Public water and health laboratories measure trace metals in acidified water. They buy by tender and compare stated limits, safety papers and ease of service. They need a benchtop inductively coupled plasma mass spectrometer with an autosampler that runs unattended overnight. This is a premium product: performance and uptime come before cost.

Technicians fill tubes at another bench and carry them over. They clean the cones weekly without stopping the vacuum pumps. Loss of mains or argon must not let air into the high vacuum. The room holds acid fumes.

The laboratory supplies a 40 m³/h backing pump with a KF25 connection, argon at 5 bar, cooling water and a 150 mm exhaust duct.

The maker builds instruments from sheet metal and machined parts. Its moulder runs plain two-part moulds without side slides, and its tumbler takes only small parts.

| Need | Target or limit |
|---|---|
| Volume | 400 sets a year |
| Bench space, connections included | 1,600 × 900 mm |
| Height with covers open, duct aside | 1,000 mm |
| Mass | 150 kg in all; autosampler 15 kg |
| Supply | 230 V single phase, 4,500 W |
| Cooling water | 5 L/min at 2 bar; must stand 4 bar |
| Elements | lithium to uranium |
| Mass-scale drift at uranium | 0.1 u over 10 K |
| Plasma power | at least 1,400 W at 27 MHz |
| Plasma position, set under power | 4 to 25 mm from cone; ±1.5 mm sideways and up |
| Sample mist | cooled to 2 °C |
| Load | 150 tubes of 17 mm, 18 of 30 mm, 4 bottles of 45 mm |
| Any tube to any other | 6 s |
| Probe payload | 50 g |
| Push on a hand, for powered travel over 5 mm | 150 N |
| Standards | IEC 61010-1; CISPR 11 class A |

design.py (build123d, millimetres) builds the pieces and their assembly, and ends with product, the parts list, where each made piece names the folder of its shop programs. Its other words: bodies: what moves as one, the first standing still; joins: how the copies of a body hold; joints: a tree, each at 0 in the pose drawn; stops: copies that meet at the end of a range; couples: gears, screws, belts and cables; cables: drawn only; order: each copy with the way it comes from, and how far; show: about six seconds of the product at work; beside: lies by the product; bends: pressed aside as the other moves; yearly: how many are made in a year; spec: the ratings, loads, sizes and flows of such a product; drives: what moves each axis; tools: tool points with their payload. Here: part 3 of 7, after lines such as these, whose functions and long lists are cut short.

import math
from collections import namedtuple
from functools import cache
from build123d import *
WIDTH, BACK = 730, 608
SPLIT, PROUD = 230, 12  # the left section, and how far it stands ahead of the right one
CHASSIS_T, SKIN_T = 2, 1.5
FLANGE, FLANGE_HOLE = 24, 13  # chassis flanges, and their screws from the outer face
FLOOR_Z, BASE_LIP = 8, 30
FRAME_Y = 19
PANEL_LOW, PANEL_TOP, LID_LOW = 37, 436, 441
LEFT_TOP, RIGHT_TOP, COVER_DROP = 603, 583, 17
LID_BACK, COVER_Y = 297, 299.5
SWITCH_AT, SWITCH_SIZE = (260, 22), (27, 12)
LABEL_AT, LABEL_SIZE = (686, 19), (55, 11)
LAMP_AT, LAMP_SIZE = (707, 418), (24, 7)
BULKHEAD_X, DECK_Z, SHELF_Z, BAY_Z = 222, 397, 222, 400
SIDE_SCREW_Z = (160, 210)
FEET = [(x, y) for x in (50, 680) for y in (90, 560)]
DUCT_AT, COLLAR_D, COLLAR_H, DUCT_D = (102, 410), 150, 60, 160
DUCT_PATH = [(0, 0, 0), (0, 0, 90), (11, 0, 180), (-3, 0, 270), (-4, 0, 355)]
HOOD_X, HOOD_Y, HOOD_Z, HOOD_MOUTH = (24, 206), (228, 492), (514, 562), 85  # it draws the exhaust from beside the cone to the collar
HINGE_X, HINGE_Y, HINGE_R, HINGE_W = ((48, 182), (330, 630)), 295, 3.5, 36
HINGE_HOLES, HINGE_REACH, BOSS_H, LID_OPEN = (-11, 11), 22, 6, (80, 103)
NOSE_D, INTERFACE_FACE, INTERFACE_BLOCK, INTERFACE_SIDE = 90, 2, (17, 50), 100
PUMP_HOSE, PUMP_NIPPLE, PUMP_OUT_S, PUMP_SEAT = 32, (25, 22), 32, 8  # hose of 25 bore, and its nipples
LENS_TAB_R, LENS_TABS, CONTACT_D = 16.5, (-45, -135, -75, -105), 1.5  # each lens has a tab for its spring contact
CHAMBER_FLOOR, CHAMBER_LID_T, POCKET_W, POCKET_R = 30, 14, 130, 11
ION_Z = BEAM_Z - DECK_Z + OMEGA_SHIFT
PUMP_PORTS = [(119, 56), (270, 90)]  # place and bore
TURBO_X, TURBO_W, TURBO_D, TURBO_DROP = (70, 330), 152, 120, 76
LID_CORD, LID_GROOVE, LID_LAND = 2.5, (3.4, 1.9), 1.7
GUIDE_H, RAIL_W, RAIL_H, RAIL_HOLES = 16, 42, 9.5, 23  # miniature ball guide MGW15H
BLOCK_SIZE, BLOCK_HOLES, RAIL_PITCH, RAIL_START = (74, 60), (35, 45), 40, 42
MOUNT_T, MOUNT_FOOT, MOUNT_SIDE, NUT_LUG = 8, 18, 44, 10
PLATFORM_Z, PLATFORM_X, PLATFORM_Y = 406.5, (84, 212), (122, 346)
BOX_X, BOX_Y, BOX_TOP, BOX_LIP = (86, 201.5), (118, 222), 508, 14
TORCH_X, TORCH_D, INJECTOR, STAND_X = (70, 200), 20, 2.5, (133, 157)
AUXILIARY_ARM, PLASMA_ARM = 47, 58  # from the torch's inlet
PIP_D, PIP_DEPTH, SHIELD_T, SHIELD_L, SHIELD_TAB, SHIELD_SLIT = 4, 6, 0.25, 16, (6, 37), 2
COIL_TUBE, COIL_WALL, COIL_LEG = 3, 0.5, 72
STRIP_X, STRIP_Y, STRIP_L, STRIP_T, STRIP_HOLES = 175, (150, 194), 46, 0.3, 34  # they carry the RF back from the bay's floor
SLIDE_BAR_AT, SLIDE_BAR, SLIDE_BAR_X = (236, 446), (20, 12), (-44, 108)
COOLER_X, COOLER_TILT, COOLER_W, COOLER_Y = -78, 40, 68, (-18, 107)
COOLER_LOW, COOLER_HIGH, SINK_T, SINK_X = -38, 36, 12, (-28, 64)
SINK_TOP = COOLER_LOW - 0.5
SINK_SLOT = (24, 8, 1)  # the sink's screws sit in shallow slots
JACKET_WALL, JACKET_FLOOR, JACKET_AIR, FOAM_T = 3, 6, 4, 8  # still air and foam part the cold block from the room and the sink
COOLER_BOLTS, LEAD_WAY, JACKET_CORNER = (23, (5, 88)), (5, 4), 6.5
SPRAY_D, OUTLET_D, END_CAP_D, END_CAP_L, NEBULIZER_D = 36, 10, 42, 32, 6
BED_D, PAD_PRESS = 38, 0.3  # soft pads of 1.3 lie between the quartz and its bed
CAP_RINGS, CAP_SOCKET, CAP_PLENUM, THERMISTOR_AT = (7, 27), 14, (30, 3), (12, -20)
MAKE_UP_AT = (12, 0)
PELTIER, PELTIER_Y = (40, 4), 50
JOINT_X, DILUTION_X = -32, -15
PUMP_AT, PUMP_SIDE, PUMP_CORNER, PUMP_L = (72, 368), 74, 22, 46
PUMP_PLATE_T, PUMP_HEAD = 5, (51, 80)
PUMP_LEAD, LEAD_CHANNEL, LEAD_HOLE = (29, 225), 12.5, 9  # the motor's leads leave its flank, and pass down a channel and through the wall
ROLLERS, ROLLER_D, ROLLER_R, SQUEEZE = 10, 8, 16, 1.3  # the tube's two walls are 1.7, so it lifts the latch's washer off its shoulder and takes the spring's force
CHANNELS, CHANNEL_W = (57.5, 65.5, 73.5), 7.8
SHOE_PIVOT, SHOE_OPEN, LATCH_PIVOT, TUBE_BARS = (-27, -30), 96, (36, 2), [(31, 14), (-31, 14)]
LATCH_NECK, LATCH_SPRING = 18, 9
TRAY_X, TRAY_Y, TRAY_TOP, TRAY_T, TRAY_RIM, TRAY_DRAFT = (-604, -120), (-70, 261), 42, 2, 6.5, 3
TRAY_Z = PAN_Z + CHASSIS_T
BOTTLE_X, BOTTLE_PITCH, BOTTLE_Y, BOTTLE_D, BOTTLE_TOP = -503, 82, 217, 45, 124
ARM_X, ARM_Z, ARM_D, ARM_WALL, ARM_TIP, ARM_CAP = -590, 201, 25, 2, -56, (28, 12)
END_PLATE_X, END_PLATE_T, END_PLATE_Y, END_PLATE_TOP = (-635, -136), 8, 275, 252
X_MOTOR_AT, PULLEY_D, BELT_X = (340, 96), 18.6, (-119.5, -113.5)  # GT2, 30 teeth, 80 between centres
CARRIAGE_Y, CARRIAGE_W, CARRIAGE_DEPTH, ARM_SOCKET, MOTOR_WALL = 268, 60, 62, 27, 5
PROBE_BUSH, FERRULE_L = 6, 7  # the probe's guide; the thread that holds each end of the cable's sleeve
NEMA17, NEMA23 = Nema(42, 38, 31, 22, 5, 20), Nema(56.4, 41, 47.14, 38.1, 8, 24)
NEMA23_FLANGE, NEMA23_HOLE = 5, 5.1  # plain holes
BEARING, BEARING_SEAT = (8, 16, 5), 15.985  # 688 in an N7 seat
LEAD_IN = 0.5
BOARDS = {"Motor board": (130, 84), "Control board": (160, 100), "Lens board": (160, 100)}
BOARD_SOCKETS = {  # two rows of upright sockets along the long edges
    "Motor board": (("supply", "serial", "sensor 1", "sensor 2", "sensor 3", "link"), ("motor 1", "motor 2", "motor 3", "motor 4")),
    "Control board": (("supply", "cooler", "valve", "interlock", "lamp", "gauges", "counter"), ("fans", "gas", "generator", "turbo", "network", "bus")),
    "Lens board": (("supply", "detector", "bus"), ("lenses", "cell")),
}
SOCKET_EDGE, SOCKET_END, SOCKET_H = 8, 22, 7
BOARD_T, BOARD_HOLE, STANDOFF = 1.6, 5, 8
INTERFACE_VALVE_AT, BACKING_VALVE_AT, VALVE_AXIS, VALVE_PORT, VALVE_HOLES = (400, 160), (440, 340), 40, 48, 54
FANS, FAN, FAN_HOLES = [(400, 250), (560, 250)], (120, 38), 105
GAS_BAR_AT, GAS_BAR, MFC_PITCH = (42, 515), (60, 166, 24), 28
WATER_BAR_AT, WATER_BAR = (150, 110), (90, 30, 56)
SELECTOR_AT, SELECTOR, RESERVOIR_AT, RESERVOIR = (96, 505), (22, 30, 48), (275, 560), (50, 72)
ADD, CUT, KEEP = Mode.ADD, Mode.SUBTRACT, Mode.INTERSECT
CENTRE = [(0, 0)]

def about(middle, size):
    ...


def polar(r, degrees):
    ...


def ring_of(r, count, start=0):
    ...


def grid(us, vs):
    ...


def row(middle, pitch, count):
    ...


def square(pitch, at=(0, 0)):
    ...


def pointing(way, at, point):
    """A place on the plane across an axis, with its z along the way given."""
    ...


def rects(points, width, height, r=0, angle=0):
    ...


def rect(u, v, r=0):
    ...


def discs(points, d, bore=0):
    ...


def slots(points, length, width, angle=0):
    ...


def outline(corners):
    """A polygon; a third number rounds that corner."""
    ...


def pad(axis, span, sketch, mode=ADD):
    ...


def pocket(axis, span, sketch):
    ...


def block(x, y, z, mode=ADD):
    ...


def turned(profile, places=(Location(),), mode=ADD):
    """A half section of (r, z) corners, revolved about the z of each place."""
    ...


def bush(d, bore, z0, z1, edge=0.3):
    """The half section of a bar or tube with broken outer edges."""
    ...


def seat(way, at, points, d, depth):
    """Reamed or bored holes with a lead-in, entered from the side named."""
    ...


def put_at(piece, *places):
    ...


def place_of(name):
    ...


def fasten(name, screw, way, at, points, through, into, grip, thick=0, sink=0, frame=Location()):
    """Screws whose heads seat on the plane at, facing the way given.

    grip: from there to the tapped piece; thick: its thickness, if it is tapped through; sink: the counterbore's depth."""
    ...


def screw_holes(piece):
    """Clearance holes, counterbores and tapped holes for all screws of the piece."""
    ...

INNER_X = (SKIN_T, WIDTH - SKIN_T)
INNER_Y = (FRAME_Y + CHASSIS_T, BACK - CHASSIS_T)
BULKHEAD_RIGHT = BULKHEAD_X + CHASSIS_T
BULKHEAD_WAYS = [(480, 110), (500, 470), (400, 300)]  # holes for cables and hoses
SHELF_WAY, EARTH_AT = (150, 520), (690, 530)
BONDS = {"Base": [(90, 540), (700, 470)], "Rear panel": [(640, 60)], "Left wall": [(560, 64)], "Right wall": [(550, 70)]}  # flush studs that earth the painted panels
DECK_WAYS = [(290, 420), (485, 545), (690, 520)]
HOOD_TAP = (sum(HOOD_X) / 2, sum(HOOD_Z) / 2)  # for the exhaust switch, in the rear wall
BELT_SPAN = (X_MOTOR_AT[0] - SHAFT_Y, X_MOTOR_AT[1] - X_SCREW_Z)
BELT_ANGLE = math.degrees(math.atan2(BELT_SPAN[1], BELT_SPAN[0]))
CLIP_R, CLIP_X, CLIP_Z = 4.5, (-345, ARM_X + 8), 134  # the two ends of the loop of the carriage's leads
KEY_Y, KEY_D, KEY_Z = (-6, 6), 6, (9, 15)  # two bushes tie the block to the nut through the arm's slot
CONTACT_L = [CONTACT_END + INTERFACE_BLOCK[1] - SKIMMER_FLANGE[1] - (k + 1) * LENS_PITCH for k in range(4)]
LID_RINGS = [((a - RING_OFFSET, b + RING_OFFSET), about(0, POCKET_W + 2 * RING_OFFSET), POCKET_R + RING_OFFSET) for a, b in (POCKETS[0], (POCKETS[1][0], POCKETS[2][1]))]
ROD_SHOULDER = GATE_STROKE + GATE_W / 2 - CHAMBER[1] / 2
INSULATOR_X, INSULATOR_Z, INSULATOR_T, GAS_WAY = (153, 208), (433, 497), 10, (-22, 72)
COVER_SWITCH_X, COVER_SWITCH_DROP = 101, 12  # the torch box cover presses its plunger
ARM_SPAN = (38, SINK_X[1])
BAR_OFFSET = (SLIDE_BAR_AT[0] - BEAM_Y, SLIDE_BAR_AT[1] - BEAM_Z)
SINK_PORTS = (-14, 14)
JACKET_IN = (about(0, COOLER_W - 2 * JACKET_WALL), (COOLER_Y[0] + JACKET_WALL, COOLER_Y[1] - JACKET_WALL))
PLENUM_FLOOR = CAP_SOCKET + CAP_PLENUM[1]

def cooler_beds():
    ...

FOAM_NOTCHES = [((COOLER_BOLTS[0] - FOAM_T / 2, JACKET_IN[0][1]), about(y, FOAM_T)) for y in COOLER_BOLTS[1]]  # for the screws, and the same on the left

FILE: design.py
def foam_corners():
    (_, side), (front, rear) = JACKET_IN
    notches = [p for (inner, outer), (a, b) in FOAM_NOTCHES for p in ((outer, a), (inner, a), (inner, b), (outer, b))]
    right = [(side, front, JACKET_CORNER), *notches, (side, rear, JACKET_CORNER)]
    return right + [(-x, *rest) for x, *rest in reversed(right)]


def make_cooler_foam():
    """Closed-cell; it keeps the room's air off the pedestal and the module."""
    with BuildPart() as foam:
        pad("z", (0, FOAM_T), outline(foam_corners()))
        pocket("z", (0, FOAM_T), rects([(0, PELTIER_Y)], PELTIER[0], PELTIER[0]))
    return foam.part


def make_cooler_lid():
    with BuildPart() as lid:
        block(about(0, COOLER_W), COOLER_Y, (0, COOLER_HIGH))
        cooler_beds()
        screw_holes("Cooler lid")
    return lid.part


def make_heat_sink():
    middle, front = -SINK_T / 2, PELTIER_Y - 18
    with BuildPart() as sink:
        pad("z", (-SINK_T, 0), rect(SINK_X, (COOLER_Y[0] + 2, COOLER_Y[1]), 3))
        pocket("y", (front - 5, COOLER_Y[1]), discs(grid(SINK_PORTS, [middle]), 6.75))  # the cooling water's U
        pocket("y", (COOLER_Y[1] - 9, COOLER_Y[1]), discs(grid(SINK_PORTS, [middle]), 8))
        pocket("x", (SINK_X[0], SINK_PORTS[1] + 5), discs([(front, middle)], 6.75))
        pocket("x", (SINK_X[0], SINK_X[0] + 8), discs([(front, middle)], 8))
        pocket("z", (-SINK_T, SINK_SLOT[2] - SINK_T), slots(grid(about(0, 2 * COOLER_BOLTS[0] + SINK_SLOT[1] - SINK_SLOT[0]), COOLER_BOLTS[1]), *SINK_SLOT[:2]))
        screw_holes("Heat sink")
    return sink.part


def make_cooler_arm():
    """It slides on the level bar, and holds the heat sink at the cooler's tilt."""
    tilted = lambda y, z: tuple(Vector(y, z).rotate(Axis.Z, -COOLER_TILT))[:2]
    y, z = BAR_OFFSET
    with BuildPart() as arm:
        pad("x", ARM_SPAN, outline([tilted(20, SINK_TOP), tilted(55, SINK_TOP), (y - 20, z - 14, 8), (y + 18, z - 14, 3), (y + 18, z + 14, 3), (y - 32, z + 14, 10)]))
        pocket("x", ARM_SPAN, rects([BAR_OFFSET], SLIDE_BAR[0] + 0.2, SLIDE_BAR[1] + 0.2, 3.1))
        screw_holes("Cooler arm")
    return arm.part


def make_end_cap():
    r, mouth, bore = END_CAP_D / 2, SPRAY_D / 2 + 0.15, NEBULIZER_D / 2 + 0.1
    groove = lambda wall, glass, z: [(wall, z + 1), (glass / 2 + 1.15, z + 1), (glass / 2 + 1.15, z - 1), (wall, z - 1)]  # O-ring, cord 1.5
    plenum = [(bore, PLENUM_FLOOR), (CAP_PLENUM[0] / 2, PLENUM_FLOOR), (CAP_PLENUM[0] / 2, CAP_SOCKET)]  # it leads the make-up gas to the chamber's mouth
    with BuildPart() as cap:
        turned([(mouth + LEAD_IN, 0), (r, 0), (r, END_CAP_L, 2), (bore, END_CAP_L), *groove(bore, NEBULIZER_D, CAP_RINGS[1]), *plenum, (mouth, CAP_SOCKET), *groove(mouth, SPRAY_D, CAP_RINGS[0]), (mouth, LEAD_IN)])
        pocket("z", (PLENUM_FLOOR, END_CAP_L), discs([MAKE_UP_AT], 5))
    return cap.part


# ================================================================ sample pump, along z from the left wall
ROTOR_Z = (PUMP_HEAD[0] + 0.5, PUMP_HEAD[1] - 0.5)
ROTOR_FLANGE = 2
PUMP_POSTS = [SHOE_PIVOT, *TUBE_BARS]
HUB_D = 22


def make_pump_housing():
    wall = PUMP_L - 4
    with BuildPart() as housing:
        pad("z", (0, PUMP_L), rects(CENTRE, PUMP_SIDE, PUMP_SIDE, PUMP_CORNER, 45))
        pocket("z", (0, wall), rects(CENTRE, NEMA23.side + 1, NEMA23.side + 1, 6, 45))
        pocket("z", (wall, PUMP_L), discs(CENTRE, NEMA23.pilot + 0.1))
        pocket("z", (0, wall), slots([polar(PUMP_LEAD[0] - 3, PUMP_LEAD[1])], LEAD_CHANNEL + 6, LEAD_CHANNEL, PUMP_LEAD[1]))
        screw_holes("Pump housing")
    return housing.part


def make_pump_back_plate():
    with BuildPart() as plate:
        pad("z", (0, PUMP_PLATE_T), outline([(42, -10, 6), (42, 20, 6), (4, 44, 12), (-41, 20, 6), (-38, -40, 10), (6, -41, 8)]))
        pocket("z", (0, PUMP_PLATE_T), discs(CENTRE, 12))
        pocket("z", (0, PUMP_PLATE_T), discs(PUMP_POSTS, 4))
        seat("+z", PUMP_PLATE_T, [LATCH_PIVOT], 3.98, PUMP_PLATE_T)
        screw_holes("Pump back plate")
    return plate.part


def make_pump_front_plate():
    with BuildPart() as plate:
        pad("z", (0, PUMP_PLATE_T), outline([(42, -4, 5), (36, 21, 5), (-2, 38, 14), (-38, 19, 6), (-33, -40, 6), (0, -26, 20)]))
        seat("+z", PUMP_PLATE_T, CENTRE, HUB_D, PUMP_PLATE_T)
        seat("+z", PUMP_PLATE_T, [LATCH_PIVOT], 4, PUMP_PLATE_T)
        screw_holes("Pump front plate")
    return plate.part


def make_pump_hub():
    r, top = HUB_D / 2 + 0.015, PUMP_PLATE_T + 3
    with BuildPart() as hub:
        turned([(BEARING_SEAT / 2 + 0.3, 0), (r - LEAD_IN, 0), (r, LEAD_IN), (r, PUMP_PLATE_T), (17, PUMP_PLATE_T), (17, top - 1), (16, top), (7, top), (7, BEARING[2]), (BEARING_SEAT / 2, BEARING[2]), (BEARING_SEAT / 2, 0.3)])
    return hub.part


def make_pump_rotor():
    length, r, core = ROTOR_Z[1] - ROTOR_Z[0], ROLLER_R + 3.5, ROLLER_R - ROLLER_D / 2 - 1
    bore, journal = NEMA23.shaft / 2, BEARING[0] / 2
    spool = [(r, 0), (r, ROTOR_FLANGE), (core, ROTOR_FLANGE), (core, length - ROTOR_FLANGE), (r, length - ROTOR_FLANGE), (r, length)]
    with BuildPart() as rotor:
        turned([(bore + 0.3, 0), *spool, (5, length), (5, length + 0.5), (journal, length + 0.5), (journal, length + 7.2), (journal - 0.3, length + 7.5), (0, length + 7.5), (0, 17), (bore, 17), (bore, 0.3)])
        seat("-z", 0, ring_of(ROLLER_R, ROLLERS, 18), 2.97, length)
        screw_holes("Pump rotor")
    return rotor.part


def make_roller():
    with BuildPart() as roller:
        turned(bush(ROLLER_D, 3.1, 0, ROTOR_Z[1] - ROTOR_Z[0] - 2 * ROTOR_FLANGE - 0.3))
    return roller.part


def pump_post(name, d, grooves=()):
    length = PUMP_HEAD[1] - PUMP_HEAD[0]
    stub = [(0, -4.8), (1.6, -4.8), (2, -4.4), (2, -1.2), (1.5, -1.2), (1.5, 0)]
    notches = [p for z in grooves for p in ((d / 2, z - 1.5), (d / 2 - 1.5, z - 1.5), (d / 2 - 1.5, z + 1.5), (d / 2, z + 1.5))]
    with BuildPart() as post:
        turned([*stub, (d / 2, 0), *notches, (d / 2, length - 0.3), (d / 2 - 0.3, length), (0, length)])
        screw_holes(name)
    return post.part


def make_shoe_post():
    return pump_post("Shoe post", 6)


def make_tube_bar():
    return pump_post("Tube bar", 9, [z - PUMP_HEAD[0] for z in CHANNELS])


SPACER_L = CHANNELS[0] - 4 - PUMP_HEAD[0]


def pump_spacer(pin):
    with BuildPart() as spacer:
        turned(bush(pin + 4, pin + 0.1, 0, SPACER_L))
    return spacer.part


def make_shoe_spacer():
    return pump_spacer(6)


def make_latch_spacer():
    return pump_spacer(4)

def make_shoe():
    """Drawn shut, about the rotor's axis; the fork at its tip takes the latch."""
    track, tip = ROLLER_R + ROLLER_D / 2 + SQUEEZE, LATCH_PIVOT[1] - LATCH_NECK
    u, v = SHOE_PIVOT
    side = [(u - 7, v + 7, 6), (u - 7, v - 8, 7), (8, -43, 25), (28, tip, 4), (39, tip), (39, tip + 6), (22, tip + 6), (0, 0), (-16, v + 12)]
    with BuildPart() as shoe:
        pad("z", about(0, CHANNEL_W), outline(side))
        pocket("z", about(0, CHANNEL_W), discs(CENTRE, 2 * track))
        pocket("z", about(0, CHANNEL_W), discs([SHOE_PIVOT], 6.05))
        pocket("y", (tip - 8, tip + 6), slots([(LATCH_PIVOT[0] + 6, 0)], 20, 4.4))
    return shoe.part


def make_latch_stem():
    r, end = CHANNEL_W / 2, -LATCH_NECK - LATCH_SPRING - 8
    with BuildPart() as stem:
        turned([(0, 5), (r - 0.5, 5), (r, 4.5), (r, -5), (2, -7), (2, -LATCH_NECK), (1.5, -LATCH_NECK), (1.5, end + 0.3), (1.2, end), (0, end)])
        pocket("y", (-r, r), discs(CENTRE, 4.1))
    return stem.part


def make_latch_spring():
    with BuildPart() as spring:
        pad("z", (0, LATCH_SPRING), discs(CENTRE, 5.6, 4))
    return spring.part


def make_latch_nut():
    with BuildPart() as nut:
        turned(bush(7.5, 3, 0, 6))
    return nut.part


# ================================================================ manifolds and boards
MFC_Y = row(0, MFC_PITCH, 5)  # helium, then plasma, auxiliary, carrier and make-up argon
ARGON_AT, HELIUM_AT = (GAS_BAR_AT[0], SHELF_Z + GAS_BAR[2] / 2), (100, 290)
WATER_TAPS = about(0, 44)  # the branch of cooler and coil, then that of generator and interface
GAS_TAPS = (66, 42)  # for the gate's reservoir and the pressure switch


def make_gas_manifold():
    width, length, height = GAS_BAR
    with BuildPart() as manifold:
        pad("z", (0, height), rects(CENTRE, width, length, 2))
        pocket("y", (MFC_Y[1] - 3, length / 2), discs([(0, height / 2)], 10.5))  # the argon gallery
        pocket("y", (length / 2 - 12, length / 2), discs([(0, height / 2)], 12))
        pocket("z", (height / 2, height), discs(grid([0], MFC_Y[1:]), 4))
        pocket("x", (0, width / 2), discs(grid(GAS_TAPS, [height / 2]), 4.2))
        pocket("x", (width / 2 - 8, width / 2), discs(grid(GAS_TAPS, [height / 2]), 5))
        screw_holes("Gas manifold")
    return manifold.part


def make_water_manifold():
    width, depth, height = WATER_BAR
    with BuildPart() as manifold:
        pad("y", (-depth, 0), rects(CENTRE, width, height, 3))
        for z in about(0, 28):  # supply and return
            pocket("x", (-width / 2, WATER_TAPS[-1] + 4), discs([(-depth / 2, z)], 6.75))
            pocket("x", (-width / 2, 9 - width / 2), discs([(-depth / 2, z)], 8))
            pocket("y", (-depth / 2, 0), discs([(0, z)], 6.75))
            pocket("y", (-9, 0), discs([(0, z)], 8))
            pocket("y", (-depth, -depth / 2), discs(grid(WATER_TAPS, [z]), 6.75))
            pocket("y", (-depth, 9 - depth), discs(grid(WATER_TAPS, [z]), 8))
        screw_holes("Water manifold")
    return manifold.part


def board_holes(name):
    return grid(*[(BOARD_HOLE, size - BOARD_HOLE) for size in BOARDS[name]])


def board_sockets(name):
    length, width = BOARDS[name]
    places = lambda count: row(length / 2, (length - 2 * SOCKET_END) / (count - 1), count)
    return {label: (u, v) for labels, v in zip(BOARD_SOCKETS[name], (SOCKET_EDGE, width - SOCKET_EDGE)) for label, u in zip(labels, places(len(labels)))}


def bare_board(name):
    with BuildPart() as board:
        pad("z", (0, BOARD_T), rect(*[(0, size) for size in BOARDS[name]]))
        pocket("z", (0, BOARD_T), discs(board_holes(name), 3.2))
    return board.part


def make_motor_board():
    return bare_board("Motor board")


def make_control_board():
    return bare_board("Control board")


def make_lens_board():
    return bare_board("Lens board")


# ================================================================ bought parts, drawn to their outer sizes
def hexagon(flats):
    with BuildSketch(mode=Mode.PRIVATE) as sketch:
        RegularPolygon(flats / 2, 6, major_radius=False)
    return sketch.sketch


def bought(*features, holes=None):
    """A unit from (axis, span, sketch) pads; a fourth item makes the feature a pocket."""
    with BuildPart() as unit:
        for axis, span, sketch, *hollow in features:
            pad(axis, span, sketch, CUT if hollow else ADD)
        if holes:
            screw_holes(holes)
    return unit.part


def round_part(profile):
    with BuildPart() as part:
        turned(profile)
    return part.part


def shaft(*steps):
    """Lengths of (diameter, from, to) along z."""
    return bought(*[("z", (a, b), discs(CENTRE, d)) for d, a, b in steps])


def make_screw(name):
    kind, _, size = name.rpartition(" ")
    d, length = map(float, size[1:].split("x"))
    r, cap = d / 2, {2.5: 4.5, 3: 5.5, 4: 7, 5: 8.5, 6: 10}.get(d, 0) / 2
    heads = {
        "Cap screw": [(r, 0), (cap, 0), (cap, 0.9 * d), (cap - 0.1 * d, d), (0, d)],
        "Button screw": [(r, 0), (0.95 * d, 0), (0.95 * d, 0.1 * d), (0.75 * d, 0.37 * d), (0.42 * d, 0.55 * d), (0, 0.55 * d)],
        "Set screw": [(r, 0), (0, 0)],
        "Thumb screw": [(r, 0), (1.5 * d, 0), (1.6 * d, 0.2 * d), (1.6 * d, 1.6 * d), (1.3 * d, 2 * d), (0, 2 * d)],
    }
    top = heads[kind][-1][1]
    with BuildPart() as screw:
        turned([(0, -length), (r - 0.12 * d, -length), (r, 0.12 * d - length), *heads[kind]])
        if kind != "Thumb screw":
            pocket("z", (top - 0.4 * d, top), hexagon({"Cap screw": 0.78, "Set screw": 0.5}.get(kind, 0.62) * d))
    return screw.part


def make_ring(d, bore, height, base=0):
    return bought(("z", (base, base + height), discs(CENTRE, d, bore)))


def make_dowel(d, length):
    return round_part(bush(d, 0, 0, length))


def make_o_ring(bore, cord):
    with BuildPart() as ring:
        Torus((bore + cord) / 2, cord / 2)
    return ring.part


def make_lid_o_ring(k):
    with BuildPart() as ring:
        path = rect(*LID_RINGS[k]).wire()
        with BuildSketch(Plane(path @ 0, z_dir=path % 0)):
            Circle(LID_CORD / 2)
        sweep(path=path)
    return ring.part


def make_nut(d, flats, height):
    return bought(("z", (0, height), hexagon(flats)), ("z", (0, height), discs(CENTRE, d), CUT))


def make_nipple(d, screwed, flats, hose, length):
    return bought(("z", (-screwed, 0), discs(CENTRE, d)), ("z", (0, 4), hexagon(flats)), ("z", (4, length), discs(CENTRE, hose)), ("z", (-screwed, length), discs(CENTRE, hose * 0.6), CUT))


def make_gas_elbow():
    return bought(("z", (-10, 0), discs(CENTRE, 8)), ("z", (0, 4), hexagon(13)), ("z", (4, 16), discs(CENTRE, 10)), ("y", (0, 15), discs([(0, 11)], 8)))


def make_stepper(size, name):
    half, cut = size.side / 2, 5
    side = [(s * a, t * b) for s, t in ((1, 1), (-1, 1), (-1, -1), (1, -1)) for a, b in ((half, half - cut), (half - cut, half))[:: s * t]]
    return bought(("z", (-size.length, 0), outline(side)), ("z", (0, 2), discs(CENTRE, size.pilot)), ("z", (3 - size.length, 2), discs(CENTRE, size.shaft + 0.1), CUT), holes=name)


def make_large_motor():
    """Its corners are relieved behind the flange, for screw heads or nuts."""
    side, length = NEMA23.side, NEMA23.length
    body = [("z", (-length, 0), rects(CENTRE, side, side, 6)), ("z", (0, 2), discs(CENTRE, NEMA23.pilot))]
    hollows = [((-length, -NEMA23_FLANGE), rects(square(side), 20, 20, 4)), ((-NEMA23_FLANGE, 0), discs(square(NEMA23.holes), NEMA23_HOLE)), ((3 - length, 2), discs(CENTRE, NEMA23.shaft + 0.1))]
    return bought(*body, *[("z", span, sketch, CUT) for span, sketch in hollows])


def make_stepper_shaft(size):
    return shaft((size.shaft, 3.1 - size.length, size.reach))


def make_stage_screw(slide):
    return shaft((NEMA17.shaft, 3.1 - NEMA17.length, 2.1), (6, 2.1, slide.screw))


def make_stage_nut(name):
    half = NUT_LUG / 2
    return bought(("z", (-half, half), discs(CENTRE, 9.95)), ("z", (-half - 4, -half), slots(CENTRE, 21.5, 11)), ("z", (-half - 4, half), discs(CENTRE, 6.1), CUT), holes=name)


def rail_section(play=0):
    w, h = RAIL_W / 2 + play, RAIL_H + play
    side = [(w, 0), (w, 5.5 + play), (w - 1.2, 5.5 + play), (w - 1.2, 7.5 - play), (w, 7.5 - play), (w, h)]
    return outline(side + [(-a, b) for a, b in side[::-1]])


def make_rail(slide, name):
    return bought(("x", slide.rail, rail_section()), holes=name)


def make_guide_block():
    length = about(0, BLOCK_SIZE[0])
    return bought(("x", length, rect(about(0, BLOCK_SIZE[1]), (3.4, GUIDE_H))), ("x", length, rail_section(0.05), CUT), holes="Guide block")


def make_home_sensor():
    return bought(("z", (0, 2), rect((-12, 4), (-3.5, 3.5))), ("z", (2, 6), rect((-4, 4), (-3.5, 3.5))), holes="Home sensor")


def make_foot():
    return round_part([(2.25, 0), (20, 0), (18, -FLOOR_Z), (6, -FLOOR_Z), (6, -3), (2.25, -3)])


def make_grommet(hole, wall, lip=1.5, rim=1.5):
    return bought(("z", (-wall - rim, rim), discs(CENTRE, hole + 2 * lip, hole - 4)), ("z", (-wall, 0), discs(CENTRE, hole + 2 * lip, hole), CUT))


def make_edge_trim(length, width):
    """A rubber channel round the edge of a slot in the chassis."""
    lips = [("z", span, slots(CENTRE, length + 3, width + 3)) for span in ((-CHASSIS_T - 1.5, -CHASSIS_T), (0, 1.5))]
    return bought(("z", (-CHASSIS_T, 0), slots(CENTRE, length, width)), *lips, ("z", (-CHASSIS_T - 1.5, 1.5), slots(CENTRE, length - 4, width - 4), CUT))


def make_earth_lug():
    return bought(("z", (0, LUG_T), discs(CENTRE, 8)), ("z", (0, LUG_T), rect((0, 11), (-2.5, 2.5))), ("z", (0, LUG_T), discs(CENTRE, 4.3), CUT))


def make_cable_clip():
    return bought(("x", (-4, 4), discs([(0, CLIP_R)], 2 * CLIP_R, 7)), ("z", (0, 1.5), rect((-4, 4), (2, 13))), holes="Cable clip")


def make_hinge_leaf():
    leaf = (-BOSS_H - 3, -BOSS_H)
    return bought(("x", (-10, 10), discs(CENTRE, 2 * HINGE_R)), ("x", (-10, 10), rect((-7, -2), (leaf[0], 0))), ("z", leaf, rect(about(0, HINGE_W), (-HINGE_REACH - 7, -5))), ("x", (-10, 10), discs(CENTRE, 3.05), CUT), holes="Hinge leaf")


def make_hinge_base():
    span, face = about(0, HINGE_W), COVER_Y - HINGE_Y
    body = [("x", span, discs(CENTRE, 2 * HINGE_R)), ("x", span, rect((0.5, face), (-HINGE_REACH - 8, 0))), ("x", (-10.05, 10.05), discs(CENTRE, 2 * HINGE_R + 0.4), CUT)]
    return bought(*body, ("x", span, discs(CENTRE, 3)), holes="Hinge base")


def make_lid_switch():
    return bought(("z", (0, 3), rects(CENTRE, 34, 12, 2)), ("z", (3, 12), rects(CENTRE, 18, 12, 1)), holes="Lid switch")


def snap_in(window, bezel, depth):
    """A panel part with two barbs; the panel's face is z = 0."""
    barbs = rects(grid(about(0, window[0] - 1), [0]), 2, 3)
    return bought(("z", (0, 1), bezel), ("z", (-depth, 0), rects(CENTRE, window[0] - 0.2, window[1] - 0.2, 0.48 * window[1] * (window is LAMP_SIZE))), ("z", (-SKIN_T - 2, -SKIN_T), barbs))


def make_power_switch():
    with BuildPart() as switch:
        add(snap_in(SWITCH_SIZE, rects(CENTRE, SWITCH_SIZE[0] + 2, SWITCH_SIZE[1] + 2, 1), 13))
        pad("y", (-4, 4), outline([(-10, 1), (10, 1), (10, 3.5), (0, 2), (-10, 2)]))
    return switch.part


def make_status_lamp():
    return snap_in(LAMP_SIZE, slots(CENTRE, LAMP_SIZE[0] + 1, LAMP_SIZE[1] + 1), 10)


def make_duct():  # foil on a wire helix, drawn as a crest every 10 mm
    path = Edge.make_spline([Vector(p) for p in DUCT_PATH], [(0, 0, 1), (0, 0, 1)])
    cuff, top = COLLAR_H - 14, DUCT_PATH[-1][2]
    heights = [0, *range(cuff, top, 5)]
    with BuildPart() as duct:
        for wall, mode in ((0, ADD), (0.4, CUT)):
            rings = []
            for k, z in enumerate(heights):
                middle = path @ (z / top) if k > 1 else Vector()
                r = COLLAR_D / 2 + 0.4 if k < 2 else DUCT_D / 2 + 2 - 4 * (k % 2)
                rings.append(Wire.make_circle(r - wall, Plane((middle.X, middle.Y, z))))
            add(Solid.make_loft(rings, ruled=True), mode=mode)
    return duct.part


def make_duct_band():
    r = COLLAR_D / 2 + 0.4
    return bought(("z", (0, 12), discs(CENTRE, 2 * r + 1.6, 2 * r)), ("y", (-12, 12), discs([(r + 5, 6)], 9.5)))


def flanged_box(size, name, ears=12):
    x, y, z = size
    return bought(("z", (0, z), rects(CENTRE, x, y, 3)), ("z", (0, 2), rects(CENTRE, x, y + 2 * ears, 3)), holes=name)


def panel_part(name, flange, body, depth, *more):
    return bought(("z", (0, 3), flange), ("z", (-depth, 0), body), *more, holes=name)


def make_power_jack():
    return round_part([(0, -13), (3.25, -13), (3.25, -8), (4, -8), (4, 0), (5, 0), (5, 2), (2.8, 2), (2.8, -7), (0, -7)])


def make_mains_gland():
    return panel_part("Mains gland", slots(CENTRE, 58, 32), discs(CENTRE, 24.6), 20, ("z", (3, 26), hexagon(26)), ("z", (-20, 26), discs(CENTRE, 14), CUT))


def make_breaker():
    return panel_part("Breaker", rects(CENTRE, 62, 48, 2), rects(CENTRE, 37.6, 43.6, 1), 52, ("z", (3, 16), rects([(0, 6)], 24, 7)))


def make_lan_socket():
    return panel_part("Lan socket", rects(CENTRE, 38, 19, 2), rects(CENTRE, 16.6, 14.6, 1), 26, ("z", (-10, 3), rects(CENTRE, 12, 9), CUT))


def make_serial_socket():
    return panel_part("Serial socket", rects(CENTRE, 31, 12.6, 1), rects(CENTRE, 17.6, 10.6, 2), 12, ("z", (3, 8), rects(CENTRE, 17, 8, 2)))


def make_sampler_switch():
    return panel_part("Sampler switch", rects(CENTRE, 34, 16, 2), rects(CENTRE, 19.6, 12.6, 1), 14, ("y", (-5, 5), outline([(-8, 3), (8, 3), (8, 6.5), (0, 4.5), (-8, 4.5)])))


def make_exhaust_switch():
    return panel_part("Exhaust switch", rects(CENTRE, 56, 32, 3), discs(CENTRE, 6, 3), 8, ("z", (3, 26), rects(CENTRE, 36, 32, 4)))


def make_thermal_switch():
    return bought(("z", (0, 2), slots(CENTRE, 32, 16)), ("z", (2, 10), discs(CENTRE, 16)), holes="Thermal switch")


def make_cover_switch():
    return bought(("z", (0, 6), rects(CENTRE, 27, 16, 1)), ("z", (6, 10), rects(CENTRE, 13, 16, 1)), ("y", (8, COVER_SWITCH_DROP), discs([(0, 6)], 4)), holes="Cover switch")


def make_foreline_port():
    """The turbo pump's hose goes on its end, the interface's on the stub beneath, and the gauge on its side."""
    ends = [("z", (3, 22), discs(CENTRE, 28)), ("z", (22, 25), discs(CENTRE, 40)), ("z", (-92, -70), discs(CENTRE, 15)), ("y", (-VALVE_PORT, 0), discs([(0, -40)], PUMP_NIPPLE[0]))]  # KF25
    bores = [("z", (-64, 25), discs(CENTRE, 24), CUT), ("z", (-92, -60), discs(CENTRE, 11), CUT), ("y", (-VALVE_PORT, 0), discs([(0, -40)], PUMP_NIPPLE[1]), CUT), ("x", (-20, 0), discs([(0, -40)], 10), CUT)]
    return panel_part("Foreline port", slots(CENTRE, 76, 48), discs(CENTRE, 40), 70, *ends, *bores)


def make_vacuum_valve(name, stub, bore):
    """An angle valve: in from +y, out toward +x, with its solenoid toward -y."""
    axis = [(0, VALVE_AXIS)]
    body = [("z", (0, 4), rects(CENTRE, 66, 66, 5)), ("z", (4, 62), rects(CENTRE, 44, 44, 4)), ("y", (-80, -22), discs(axis, 40))]
    ports = [(way, span, discs(axis, d), *hollow) for span, d, *hollow in (((22, VALVE_PORT), stub), ((-bore / 2, VALVE_PORT), bore, CUT)) for way in "xy"]
    return bought(*body, *ports, holes=name)


def make_vacuum_nipple():
    r, bore = (d / 2 for d in PUMP_NIPPLE)
    return round_part([(bore, -PUMP_SEAT), (r, -PUMP_SEAT), (r, 30), (r + 0.6, 30), (r, 36), (bore, 36)])


def make_flow_switch():
    """It screws in like a hose nipple."""
    body = [("z", (-7, 0), discs(CENTRE, 8)), ("z", (0, 28), hexagon(17)), ("z", (28, 42), discs(CENTRE, 6))]
    return bought(*body, ("z", (-7, 42), discs(CENTRE, 3.6), CUT))


def make_argon_switch():
    return bought(("z", (-6, 0), discs(CENTRE, 5)), ("z", (0, 8), hexagon(14)), ("z", (8, 32), discs(CENTRE, 16)), ("z", (-6, 4), discs(CENTRE, 2), CUT))


def make_gas_selector():
    """In from the flow controller in the middle, out to the end cap and the dilution port at the sides."""
    x, y, z = SELECTOR
    return bought(("z", (0, z), rects(CENTRE, x, y, 2)), ("z", (0, 2), rects(CENTRE, x, y + 24, 3)), ("z", (z, z + 10), discs(grid([0], row(0, 10, 3)), 8)), holes="Gas selector")


def make_reservoir():
    d, height = RESERVOIR
    return bought(("z", (0, height), discs(CENTRE, d)), ("z", (0, 2), slots(CENTRE, d + 28, 24)), ("z", (height, height + 10), discs(grid((-12, 12), [0]), 8)), holes="Reservoir")


def make_coax_socket():
    return panel_part("Coax socket", rects(CENTRE, 25.4, 25.4, 3), discs(CENTRE, 15.6), 7, ("z", (3, 19), discs(CENTRE, 15.9)), ("z", (-12, -7), discs(CENTRE, 3)))


def make_return_strip():
    """Five fingers, 11 high when free, that slide on the bay's floor."""
    drop, t = PLATFORM_Z - BAY_Z + 0.1, STRIP_T
    finger = outline([(-4, 0), (5, 0), (11, drop - t), (13, drop - t), (15, drop - 2.3), (15.2, drop - 2.1), (13.1, drop), (10.85, drop), (4.85, t), (-4, t)])
    return bought(("x", about(0, STRIP_L), finger), ("z", (0, drop), rects(grid(row(0, STRIP_L / 5, 4), [11]), 1, 11), CUT), holes="Return strip")


def make_contact_ring():
    """From the bulkhead's left face: it clips over the hole's edge, and its fingers press on the interface's nose."""
    hole, nose, t = NOSE_D / 2 + 1, NOSE_D / 2, STRIP_T
    clip = [(hole + 2, -t), (hole + 2, 0), (hole, 0), (hole, CHASSIS_T), (hole + 0.4, CHASSIS_T), (hole + 0.4, CHASSIS_T + t), (hole - t, CHASSIS_T + t)]
    with BuildPart() as strip:
        turned([*clip, (hole - t, 0), (nose - 0.1, -4), (nose - 0.1 + t, -4), (hole - 0.05, -t)])
        block((0, NOSE_D), about(0, 4), (-5, 5), CUT)  # between its two ends
    return strip.part


def make_thermal_pad():
    """One half, as it lies in its bed; the notch at its side sits on the outlet."""
    span = (COOLER_Y[0], COOLER_Y[1] - 2)
    return bought(("y", span, discs(CENTRE, BED_D, SPRAY_D - 2 * PAD_PRESS)), ("y", span, rect(about(0, 2 * BED_D), (0, BED_D)), CUT), ("x", about(0, 2 * BED_D), discs(CENTRE, OUTLET_D + 0.2), CUT))


def make_sleeve_ferrule():
    return bought(("z", (-FERRULE_L, 0), discs(CENTRE, 5, 3)))


def make_sleeve_gland():
    return bought(("z", (-FERRULE_L, 0), discs(CENTRE, 5)), ("z", (0, 4), hexagon(7)), ("z", (4, 5), discs(CENTRE, 6)), ("z", (5, 12), hexagon(7)), ("z", (-FERRULE_L, 12), discs(CENTRE, 3), CUT))


def make_pirani_gauge():
    return shaft((10, -7, 8), (30, 8, 70))


def make_penning_gauge():
    return bought(("z", (0, 5), discs(CENTRE, 40)), ("z", (5, 30), discs(CENTRE, 18)), ("z", (30, 90), discs(CENTRE, 20)), ("x", (-9, 9), rect((-26, 26), (40, 90), 4)), holes="Penning gauge")


def make_feedthrough():
    return bought(("z", (0, 5), discs(CENTRE, 40)), ("z", (5, 22), discs(CENTRE, 18)), ("z", (-14, 0), discs(CENTRE, 15.6)), holes="Feedthrough")


def make_rf_feedthrough():
    return bought(("z", (0, 5), discs(CENTRE, 40)), ("z", (5, 40), discs(CENTRE, 20)), ("z", (-22, 0), discs(CENTRE, 12)), holes="RF feedthrough")


def make_contact_pin(k):
    """From the tab of its lens, drawn 1 mm pressed in."""
    return shaft((1, 0, 2), (CONTACT_D, 2, CONTACT_L[k]))


def make_spring_plunger():
    with BuildPart() as plunger:
        turned([(0, -14), (1.2, -14), (1.75, -13), (3, -13), (3, 0), (0, 0)])
        pocket("z", (-2.4, 0), hexagon(3))
    return plunger.part


def make_shield():
    """Slit from end to end, so that it is no shorted turn; its tab reaches back under the clamp."""
    outer, width, length = TORCH_D + 2 * SHIELD_T, *SHIELD_TAB
    with BuildPart() as shield:
        pad("z", (-length, 0), discs(CENTRE, outer, TORCH_D))
        pad("z", (-length, 0), rect(about(0, width), (0, outer)), KEEP)
        pad("z", (0, SHIELD_L), discs(CENTRE, outer, TORCH_D - 0.06))
        pocket("z", (0, SHIELD_L), rect(about(0, SHIELD_SLIT), (-outer, 0)))
    return shield.part


def make_gate_cylinder():
    return bought(("z", (0, 5), rects(CENTRE, 45, 66, 4)), ("z", (5, 72), rects(CENTRE, 45, 45, 5)), ("z", (0, 66), discs(CENTRE, 10.05), CUT), holes="Gate cylinder")


def make_gate_rod():
    return shaft((8, ROD_SHOULDER - 9, ROD_SHOULDER), (10, ROD_SHOULDER, 65.9))


def make_turbo_pump():
    axis, (left, right) = [(0, -TURBO_DROP)], TURBO_X
    body = [("z", (-12, 0), rect(TURBO_X, about(0, TURBO_W), 6)), ("z", (-TURBO_DROP, -12), rect((left + 6, right - 6), (-54, 54), 4)), ("x", (left + 4, right + 30), discs(axis, TURBO_D))]
    motor = [("x", (right + 30, right + 62), discs(axis, TURBO_D + 12)), ("x", (right - 110, right + 20), rect((-40, 40), (-TURBO_DROP - 100, -TURBO_DROP - 40), 5)), ("y", (0, 92), discs([(right + 46, -TURBO_DROP)], 20))]
    inlets = [("z", (-24, 0), discs([(x, 0)], d), CUT) for x, d in PUMP_PORTS]
    return bought(*body, *motor, *inlets, holes="Turbo pump")


def make_multiplier():
    entry = [(0, ION_Z - CHAMBER_FLOOR)]
    return bought(("z", (0, 3), rects(CENTRE, 50, 30, 3)), ("z", (3, 66), rects(CENTRE, 30, 36, 2)), ("y", (-18, -6), discs(entry, 10), CUT), holes="Multiplier")


def make_fan():
    side, depth = FAN
    blades = [("z", (8, depth - 8), rects([polar(38, a)], 36, 3, angle=a)) for a in range(0, 360, 45)]
    struts = [("z", (0, 3), rects(CENTRE, side - 2, 5, angle=a)) for a in (0, 90)]
    return bought(("z", (0, depth), rects(CENTRE, side, side, 6)), ("z", (0, depth), discs(CENTRE, side - 4, 46), CUT), *struts, *blades, holes="Fan")


def make_flow_controller():
    return bought(("z", (0, 4), rects(CENTRE, 58, 25, 2)), ("z", (4, 96), rects(CENTRE, 38, 25, 2)), ("z", (96, 108), discs([(-9, 0), (9, 0)], 9)), holes="Flow controller")


def make_capacitor():
    return bought(("z", (0, 3), slots(CENTRE, 72, 50)), ("z", (3, 62), discs(CENTRE, 44)), ("z", (62, 70), discs(CENTRE, 12)), holes="Capacitor")


def make_series_capacitor():
    """On a ceramic post, with a stud on top and a tab at its foot."""
    body = [("z", (3, 24), discs(CENTRE, 14)), ("z", (24, 54), discs(CENTRE, 22)), ("z", (54, 60), discs(CENTRE, 6)), ("z", (24, 25), rect((0, 15), (-3, 3)))]
    return bought(("z", (0, 3), slots(CENTRE, 52, 24)), *body, holes="Series capacitor")


def make_torch():
    """Along z from the inlet: injector, auxiliary tube, outer tube, the pip and two gas arms. The rear arm feeds the auxiliary tube, the front one the outer tube."""
    length, body = TORCH_X[1] - TORCH_X[0], 42
    outer = [(3, 0), (7, 0), (7, 2), (4, 2), (4, body), (TORCH_D / 2, body), (TORCH_D / 2, length), (9, length), (9, body + 10)]
    inner = [(8, body + 10), (8, length - 22), (7, length - 22), (7, body + 2), (3, body + 2), (2.2, length - 24), (INJECTOR / 2, length - 24), (INJECTOR / 2, body + 10), (3, body - 10)]
    with BuildPart() as torch:
        turned(outer + inner)
        pad("y", (9.2, 28), discs(grid([0], (AUXILIARY_ARM, PLASMA_ARM)), 5))
        pocket("y", (6, 28), discs([(0, AUXILIARY_ARM)], 3))
        pocket("y", (8.3, 28), discs([(0, PLASMA_ARM)], 3))
        pad("y", (-TORCH_D / 2 - 2, -9.2), discs([(0, STAND_X[0] + PIP_DEPTH - PIP_D / 2 - TORCH_X[0])], PIP_D))
    return torch.part


def glass_joint(at):
    return ("x", at, discs(CENTRE, 14))


def make_spray_chamber():
    front, rear, outlet = COOLER_Y[0] - CAP_SOCKET, COOLER_Y[1] - 2, JOINT_X - COOLER_X
    shell = [("y", (front, rear), discs(CENTRE, SPRAY_D)), ("x", (0, outlet), discs(CENTRE, OUTLET_D)), glass_joint((outlet - 2, outlet)), ("y", (rear, rear + 14), discs([(0, -12)], 6))]
    rooms = [("y", (front + 2, rear - 2), discs(CENTRE, SPRAY_D - 3, 20), CUT), ("y", (front, rear - 2), discs(CENTRE, 17), CUT), ("y", (rear - 22, rear - 2), discs(CENTRE, 22), CUT)]
    return bought(*shell, *rooms, ("x", (12, outlet), discs(CENTRE, 7), CUT), ("y", (rear - 4, rear + 14), discs([(0, -12)], 3), CUT))


def make_connecting_tube():
    length, port = TORCH_X[0] - JOINT_X, [(DILUTION_X - JOINT_X, 0)]
    body = [("x", (0, length), discs(CENTRE, OUTLET_D)), glass_joint((0, 2)), glass_joint((length - 2, length)), ("z", (0, 14), discs(port, 5)), ("z", (14, 26), discs(port, 9))]
    return bought(*body, ("x", (0, length), discs(CENTRE, 7), CUT), ("z", (0, 26), discs(port, 2), CUT))


def make_joint_clip():
    jaws = [("x", (-4, 4), rect((-9, 9), (-6, 10), 2)), ("x", (-2, 2), rect((-7.1, 7.1), (-7, 7.1)), CUT), ("x", (-4, 4), rect((-5.1, 5.1), (-7, 5.1)), CUT)]
    return bought(*jaws, ("z", (10, 24), rects([(-3, 0), (3, 0)], 1.2, 10)), ("x", (-5, 5), discs([(0, 18)], 7)))


def make_nebulizer():
    body = [("z", (-10, 54), discs(CENTRE, NEBULIZER_D)), ("z", (54, 66), discs(CENTRE, 8)), ("y", (0, 16), discs([(0, 46)], 4)), ("y", (16, 34), discs([(0, 46)], 8))]
    return bought(*body, ("z", (-10, 66), discs(CENTRE, 0.6), CUT))


def make_catch():
    """A toggle on the cover, with its hook under the platform."""
    reach, edge = 62, PLATFORM_Y[0] - BOX_Y[0] + SKIN_T + 0.3
    lever = [("z", (0, 2), rects([(0, -2)], 16, 44, 3)), ("z", (2, 8), rect((-7, 7), (-22, 8), 2)), ("z", (3, 5), rect((-6, 6), (-reach - 1.5, -20)))]
    return bought(*lever, ("z", (-edge - 4, 5), rect((-6, 6), (-reach - 1.5, -reach))), holes="Catch")


def make_coil_union():
    return bought(("z", (0, INSULATOR_T), discs(CENTRE, 8)), ("z", (INSULATOR_T, 22), hexagon(11)), ("z", (22, 32), discs(CENTRE, 6)), ("z", (0, 32), discs(CENTRE, COIL_TUBE), CUT))


def make_pulley():
    hub = [(4, 0), (8, 0), (8, 7), (11.5, 7), (11.5, 8), (PULLEY_D / 2, 8), (PULLEY_D / 2, 14), (11.5, 14), (11.5, 15), (4, 15)]
    with BuildPart() as pulley:
        turned(hub)
        screw_holes("Pulley")
    return pulley.part


def make_belt():
    span = Vector(BELT_SPAN)
    loop = lambda d: slots([tuple(span / 2)[:2]], span.length + d, d, BELT_ANGLE)
    return bought(("z", (0, 6), loop(PULLEY_D + 2.6)), ("z", (0, 6), loop(PULLEY_D), CUT))


def make_x_screw():
    length = END_PLATE_X[1] - END_PLATE_X[0] - END_PLATE_T
    return shaft((BEARING[0], -6, 0), (10, 0, length), (BEARING[0], length, length + 24))


def make_x_nut():
    return bought(("z", (0, 22), discs(CENTRE, 15.95)), ("z", (-3, 0), slots(CENTRE, 33, 16, 90)), ("z", (-3, 22), discs(CENTRE, 10.1), CUT), holes="X nut")


def make_y_screw():
    length = CARRIAGE_Y + CARRIAGE_DEPTH - NEMA17.reach - 0.5 - ARM_TIP
    return shaft((4, -2, 10), (6.35, 10, length - 14), (NEMA17.shaft, length - 14, length))


def make_y_nut():
    span = about(0, 24)
    return bought(("y", span, discs(CENTRE, 20.6, 6.45)), ("y", span, rect((-11, 11), (KEY_Z[0], 11)), CUT), holes="Y nut")


def make_rinse_pump():
    head = [("z", (0, 4), rects(CENTRE, 52, 52, 4)), ("z", (4, 34), discs(CENTRE, 44)), ("z", (-36, 0), discs(CENTRE, 32)), ("y", (-34, 0), discs(grid((-14, 14), (12, 26)), 5))]
    return bought(*head, ("z", (6, 34), discs(CENTRE, 26.2), CUT), holes="Rinse pump")


def make_rinse_pump_rotor():
    return bought(("z", (6.1, 34), discs(CENTRE, 26)), ("z", (30, 34), discs(ring_of(8, 3), 7), CUT))


def make_bottle():
    r, top = BOTTLE_D / 2, BOTTLE_TOP - TRAY_Z - TRAY_T
    neck = [(10, top - 15), (10, top - 12), (12, top - 12), (12, top - 9), (10.5, top - 9), (10.5, top), (9, top), (9, top - 16)]
    return round_part([(0, 0), (r, 0, 4), (r, top - 22, 9), *neck, (r - 1, top - 23, 8), (r - 1, 1, 3), (0, 1)])


def make_wash_bottle():
    with BuildPart() as bottle:
        turned([(0, 0), (37, 0, 7), (37, 142, 9), (14, 151), (17, 153), (16, 174, 3), (2, 174), (2, 149), (36, 138), (36, 1.5, 6), (0, 1.5)])
        with BuildLine() as spout:
            FilletPolyline((0, 0, 170), (0, 0, 210), (58, 14, 218), radius=22)
        with BuildSketch(Plane.XY.offset(170)):
            Circle(3)
        sweep()
    return bottle.part


def make_beaker():
    return round_part([(0, 0), (44, 0, 6), (44, 126), (47, 132), (45.5, 132), (42.5, 126), (42.5, 2, 5), (0, 2)])


# ================================================================ where the pieces stand, and what holds them
def facing_front(x, y, z):
    return Pos(x, y, z) * Rot(90, 0, 0)


def facing_back(x, y, z):
    return Plane((x, y, z), x_dir=(-1, 0, 0), z_dir=(0, 1, 0)).location


def along_x(x, y=0, z=0):
    return Plane((x, y, z), x_dir=(0, 1, 0), z_dir=(1, 0, 0)).location


M3_BUTTON, M4_BUTTON = "ISO7380 M3x6", "ISO7380 M4x8"
NUTS, NUT_H, WASHER_T = {}, 3.2, 0.8  # M4


# Set screws in metal parts that turn take threadlocker, and the plugs of the water passages thread sealant.
# In place of press nuts the sheet itself is tapped, 2.9 pitches deep or more, for screws tightened to 1 N m at most
def sheet_screws(name, way, at, points, through, into, grip=SKIN_T, screw=M4_BUTTON):
    fasten(name, screw, way, at, points, through, into, grip, CHASSIS_T)


def bolt(name, screw, way, at, points, through, grip, frame=Location()):
    """Screws through plain holes, with a nut behind."""
    NUTS[name] = put_at("Hex nut", *[frame * pointing(way, at, p) * Pos(0, 0, -grip - NUT_H) for p in points])
    fasten(name, screw, way, at, points, through, NUTS[name][0], grip, NUT_H, frame=frame)


def sensor(name, frame, into, through=(), extra=0, thick=0):
    (copy,) = put_at("Home sensor", frame)
    fasten(name, f"ISO7380 M3x{10 if extra else 8}", "+z", 2, [(-8, 0)], [copy, *through], into, 2 + extra, thick, frame=frame)
    return copy


# ---------------------------------------------------------------- cabinet
put_at("Base", Pos(0, 0, FLOOR_Z))

put_at("Foot", *[Pos(x, y, FLOOR_Z) for x, y in FEET])
put_at("Front frame", facing_front(0, INNER_Y[0], 0))
put_at("Rear panel", facing_front(0, BACK, 0))
put_at("Bulkhead", along_x(BULKHEAD_X))
put_at("Left wall", along_x(0))
put_at("Right wall", along_x(INNER_X[1]))
put_at("Service cover", along_x(-1))
put_at("Deck", Pos(0, 0, DECK_Z - CHASSIS_T))
put_at("Shelf", Pos(0, 0, SHELF_Z - CHASSIS_T))
put_at("Bay floor", Pos(0, 0, BAY_Z - CHASSIS_T))
put_at("Left hinge beam", facing_front(0, COVER_Y + CHASSIS_T, 0))
put_at("Right hinge beam", facing_front(0, COVER_Y + CHASSIS_T, 0))
put_at("Left top cover", Pos(0, COVER_Y, LEFT_TOP - SKIN_T))
put_at("Right top cover", Pos(SPLIT, COVER_Y, RIGHT_TOP - SKIN_T))
put_at("Exhaust collar", Pos(*DUCT_AT, HOOD_Z[1]))
put_at("Exhaust hood", Pos(0, 0, HOOD_Z[1] - SKIN_T))
put_at("Hood floor", Pos(0, 0, HOOD_Z[0]))
put_at("Exhaust switch", facing_back(HOOD_TAP[0], HOOD_Y[1], HOOD_TAP[1]))
put_at("Thermal switch", along_x(HOOD_X[1], HOOD_Y[0] + 26, HOOD_Z[1] - 17))
put_at("Bulkhead trim", *[along_x(BULKHEAD_RIGHT, y, z) for y, z in BULKHEAD_WAYS])
put_at("Shelf trim", Pos(*SHELF_WAY, SHELF_Z) * Rot(0, 0, 90))
put_at("Deck trim", Pos(*DECK_WAYS[0], DECK_Z) * Rot(0, 0, 90))
put_at("Deck grommet", *[Pos(x, y, DECK_Z) for x, y in DECK_WAYS[1:]])
put_at("Duct", Pos(*DUCT_AT, LEFT_TOP + 14))
put_at("Duct band", Pos(*DUCT_AT, LEFT_TOP + 26) * Rot(0, 0, 20))
put_at("Left front panel", facing_front(0, SKIN_T - PROUD, PANEL_LOW))
put_at("Right front panel", facing_front(SPLIT, SKIN_T, PANEL_LOW))
put_at("Plinth", facing_front(0, SKIN_T, 0))
put_at("Serial plate", facing_front(LABEL_AT[0], SKIN_T + 1, LABEL_AT[1]))
put_at("Power switch", facing_front(SWITCH_AT[0], 0, SWITCH_AT[1]))
put_at("Frame grommet", facing_front(SWITCH_AT[0], FRAME_Y, SWITCH_AT[1]))
put_at("Wall grommet", facing_front(LAMP_AT[0], FRAME_Y, LAMP_AT[1]))
put_at("Status lamp", facing_front(LAMP_AT[0], 0, LAMP_AT[1]))
put_at("Left lid seal", Pos(1, 1 - PROUD, PANEL_TOP))
put_at("Right lid seal", Pos(SPLIT + 1, 1, PANEL_TOP))

BASE_SCREW_Z, DECK_SCREW_Z, SHELF_SCREW_Z, BEAM_SCREW = FLOOR_Z + 19, DECK_Z - FLANGE_HOLE, SHELF_Z - FLANGE_HOLE, (COVER_Y + FLANGE_HOLE, 552)
FRONT_SCREW_Y, REAR_SCREW_Y, TAB_X = FRAME_Y + FLANGE_HOLE, BACK - FLANGE_HOLE, BULKHEAD_RIGHT + FLANGE_HOLE
SHELF_SCREW_Y, DECK_SCREW_Y, DECK_SCREW_X, BASE_SCREW_Y = (172, 316, 460), (90, 315, 540), (300, 660), (120, 480)
fasten("earth stud", "ISO7380 M4x10", "-z", FLOOR_Z, [EARTH_AT], [], "Base", 0, CHASSIS_T)
LUG_T, STUDS, EARTH_POINTS = 0.8, {}, [Pos(*EARTH_AT, FLOOR_Z + CHASSIS_T)]
for panel, way, face, t in (("Base", "+z", FLOOR_Z, CHASSIS_T), ("Rear panel", "-y", BACK, CHASSIS_T), ("Left wall", "+x", 0, SKIN_T), ("Right wall", "-x", WIDTH, SKIN_T)):
    STUDS[panel] = put_at("Earth stud", *[pointing(way, face, p) for p in BONDS[panel]])
    EARTH_POINTS += [place_of(stud) * Pos(0, 0, t) for stud in STUDS[panel]]
put_at("Earth lug", *EARTH_POINTS)
put_at("Earth nut", *[point * Pos(0, 0, LUG_T) for point in EARTH_POINTS])
fasten("feet", M4_BUTTON, "-z", FLOOR_Z - 3, FEET, [], "Base", 3, CHASSIS_T)
sheet_screws("bulkhead foot", "+z", FLOOR_Z + 2 * CHASSIS_T, grid([TAB_X], (80, 315, 550)), ["Bulkhead"], "Base", CHASSIS_T)
sheet_screws("deck left", "-x", BULKHEAD_X, grid(DECK_SCREW_Y[1:], [DECK_SCREW_Z]), ["Bulkhead"], "Deck", CHASSIS_T)
sheet_screws("bay floor right", "-x", BULKHEAD_X - CHASSIS_T, grid((DECK_SCREW_Y[0], 190), [DECK_SCREW_Z]), ["Bay floor", "Bulkhead"], "Deck", 2 * CHASSIS_T, "ISO7380 M4x10")
sheet_screws("shelf right", "+x", BULKHEAD_RIGHT, grid(SHELF_SCREW_Y[::2], [SHELF_SCREW_Z]), ["Bulkhead"], "Shelf", CHASSIS_T)
for panel, way, face in (("Front frame", "-y", FRAME_Y), ("Rear panel", "+y", BACK)):
    sheet_screws(f"{panel} to base", way, face, grid((60, 290, 680), [BASE_SCREW_Z]), [panel], "Base", CHASSIS_T)
    sheet_screws(f"{panel} to bulkhead", way, face, grid([TAB_X], (100, 330)), [panel], "Bulkhead", CHASSIS_T)
    sheet_screws(f"{panel} to deck", way, face, grid(DECK_SCREW_X, [DECK_SCREW_Z]), [panel], "Deck", CHASSIS_T)
sheet_screws("bay floor", "-y", FRAME_Y, grid((46, 110, 174), [BAY_Z - FLANGE_HOLE]), ["Front frame"], "Bay floor", CHASSIS_T)
for wall, way, face, beam in (("Left wall", "-x", 0, "Left hinge beam"), ("Right wall", "+x", WIDTH, "Right hinge beam")):
    sheet_screws(f"{wall} to base", way, face, grid(BASE_SCREW_Y, [BASE_SCREW_Z]), [wall], "Base")
    sheet_screws(f"{wall} to frame", way, face, grid([FRONT_SCREW_Y], SIDE_SCREW_Z), [wall], "Front frame")
    sheet_screws(f"{wall} to rear", way, face, grid([REAR_SCREW_Y], (SIDE_SCREW_Z[0], BEAM_SCREW[1])), [wall], "Rear panel")
    sheet_screws(f"{wall} to beam", way, face, [BEAM_SCREW], [wall], beam)
sheet_screws("shelf left", "-x", 0, grid(SHELF_SCREW_Y, [SHELF_SCREW_Z]), ["Left wall"], "Shelf")
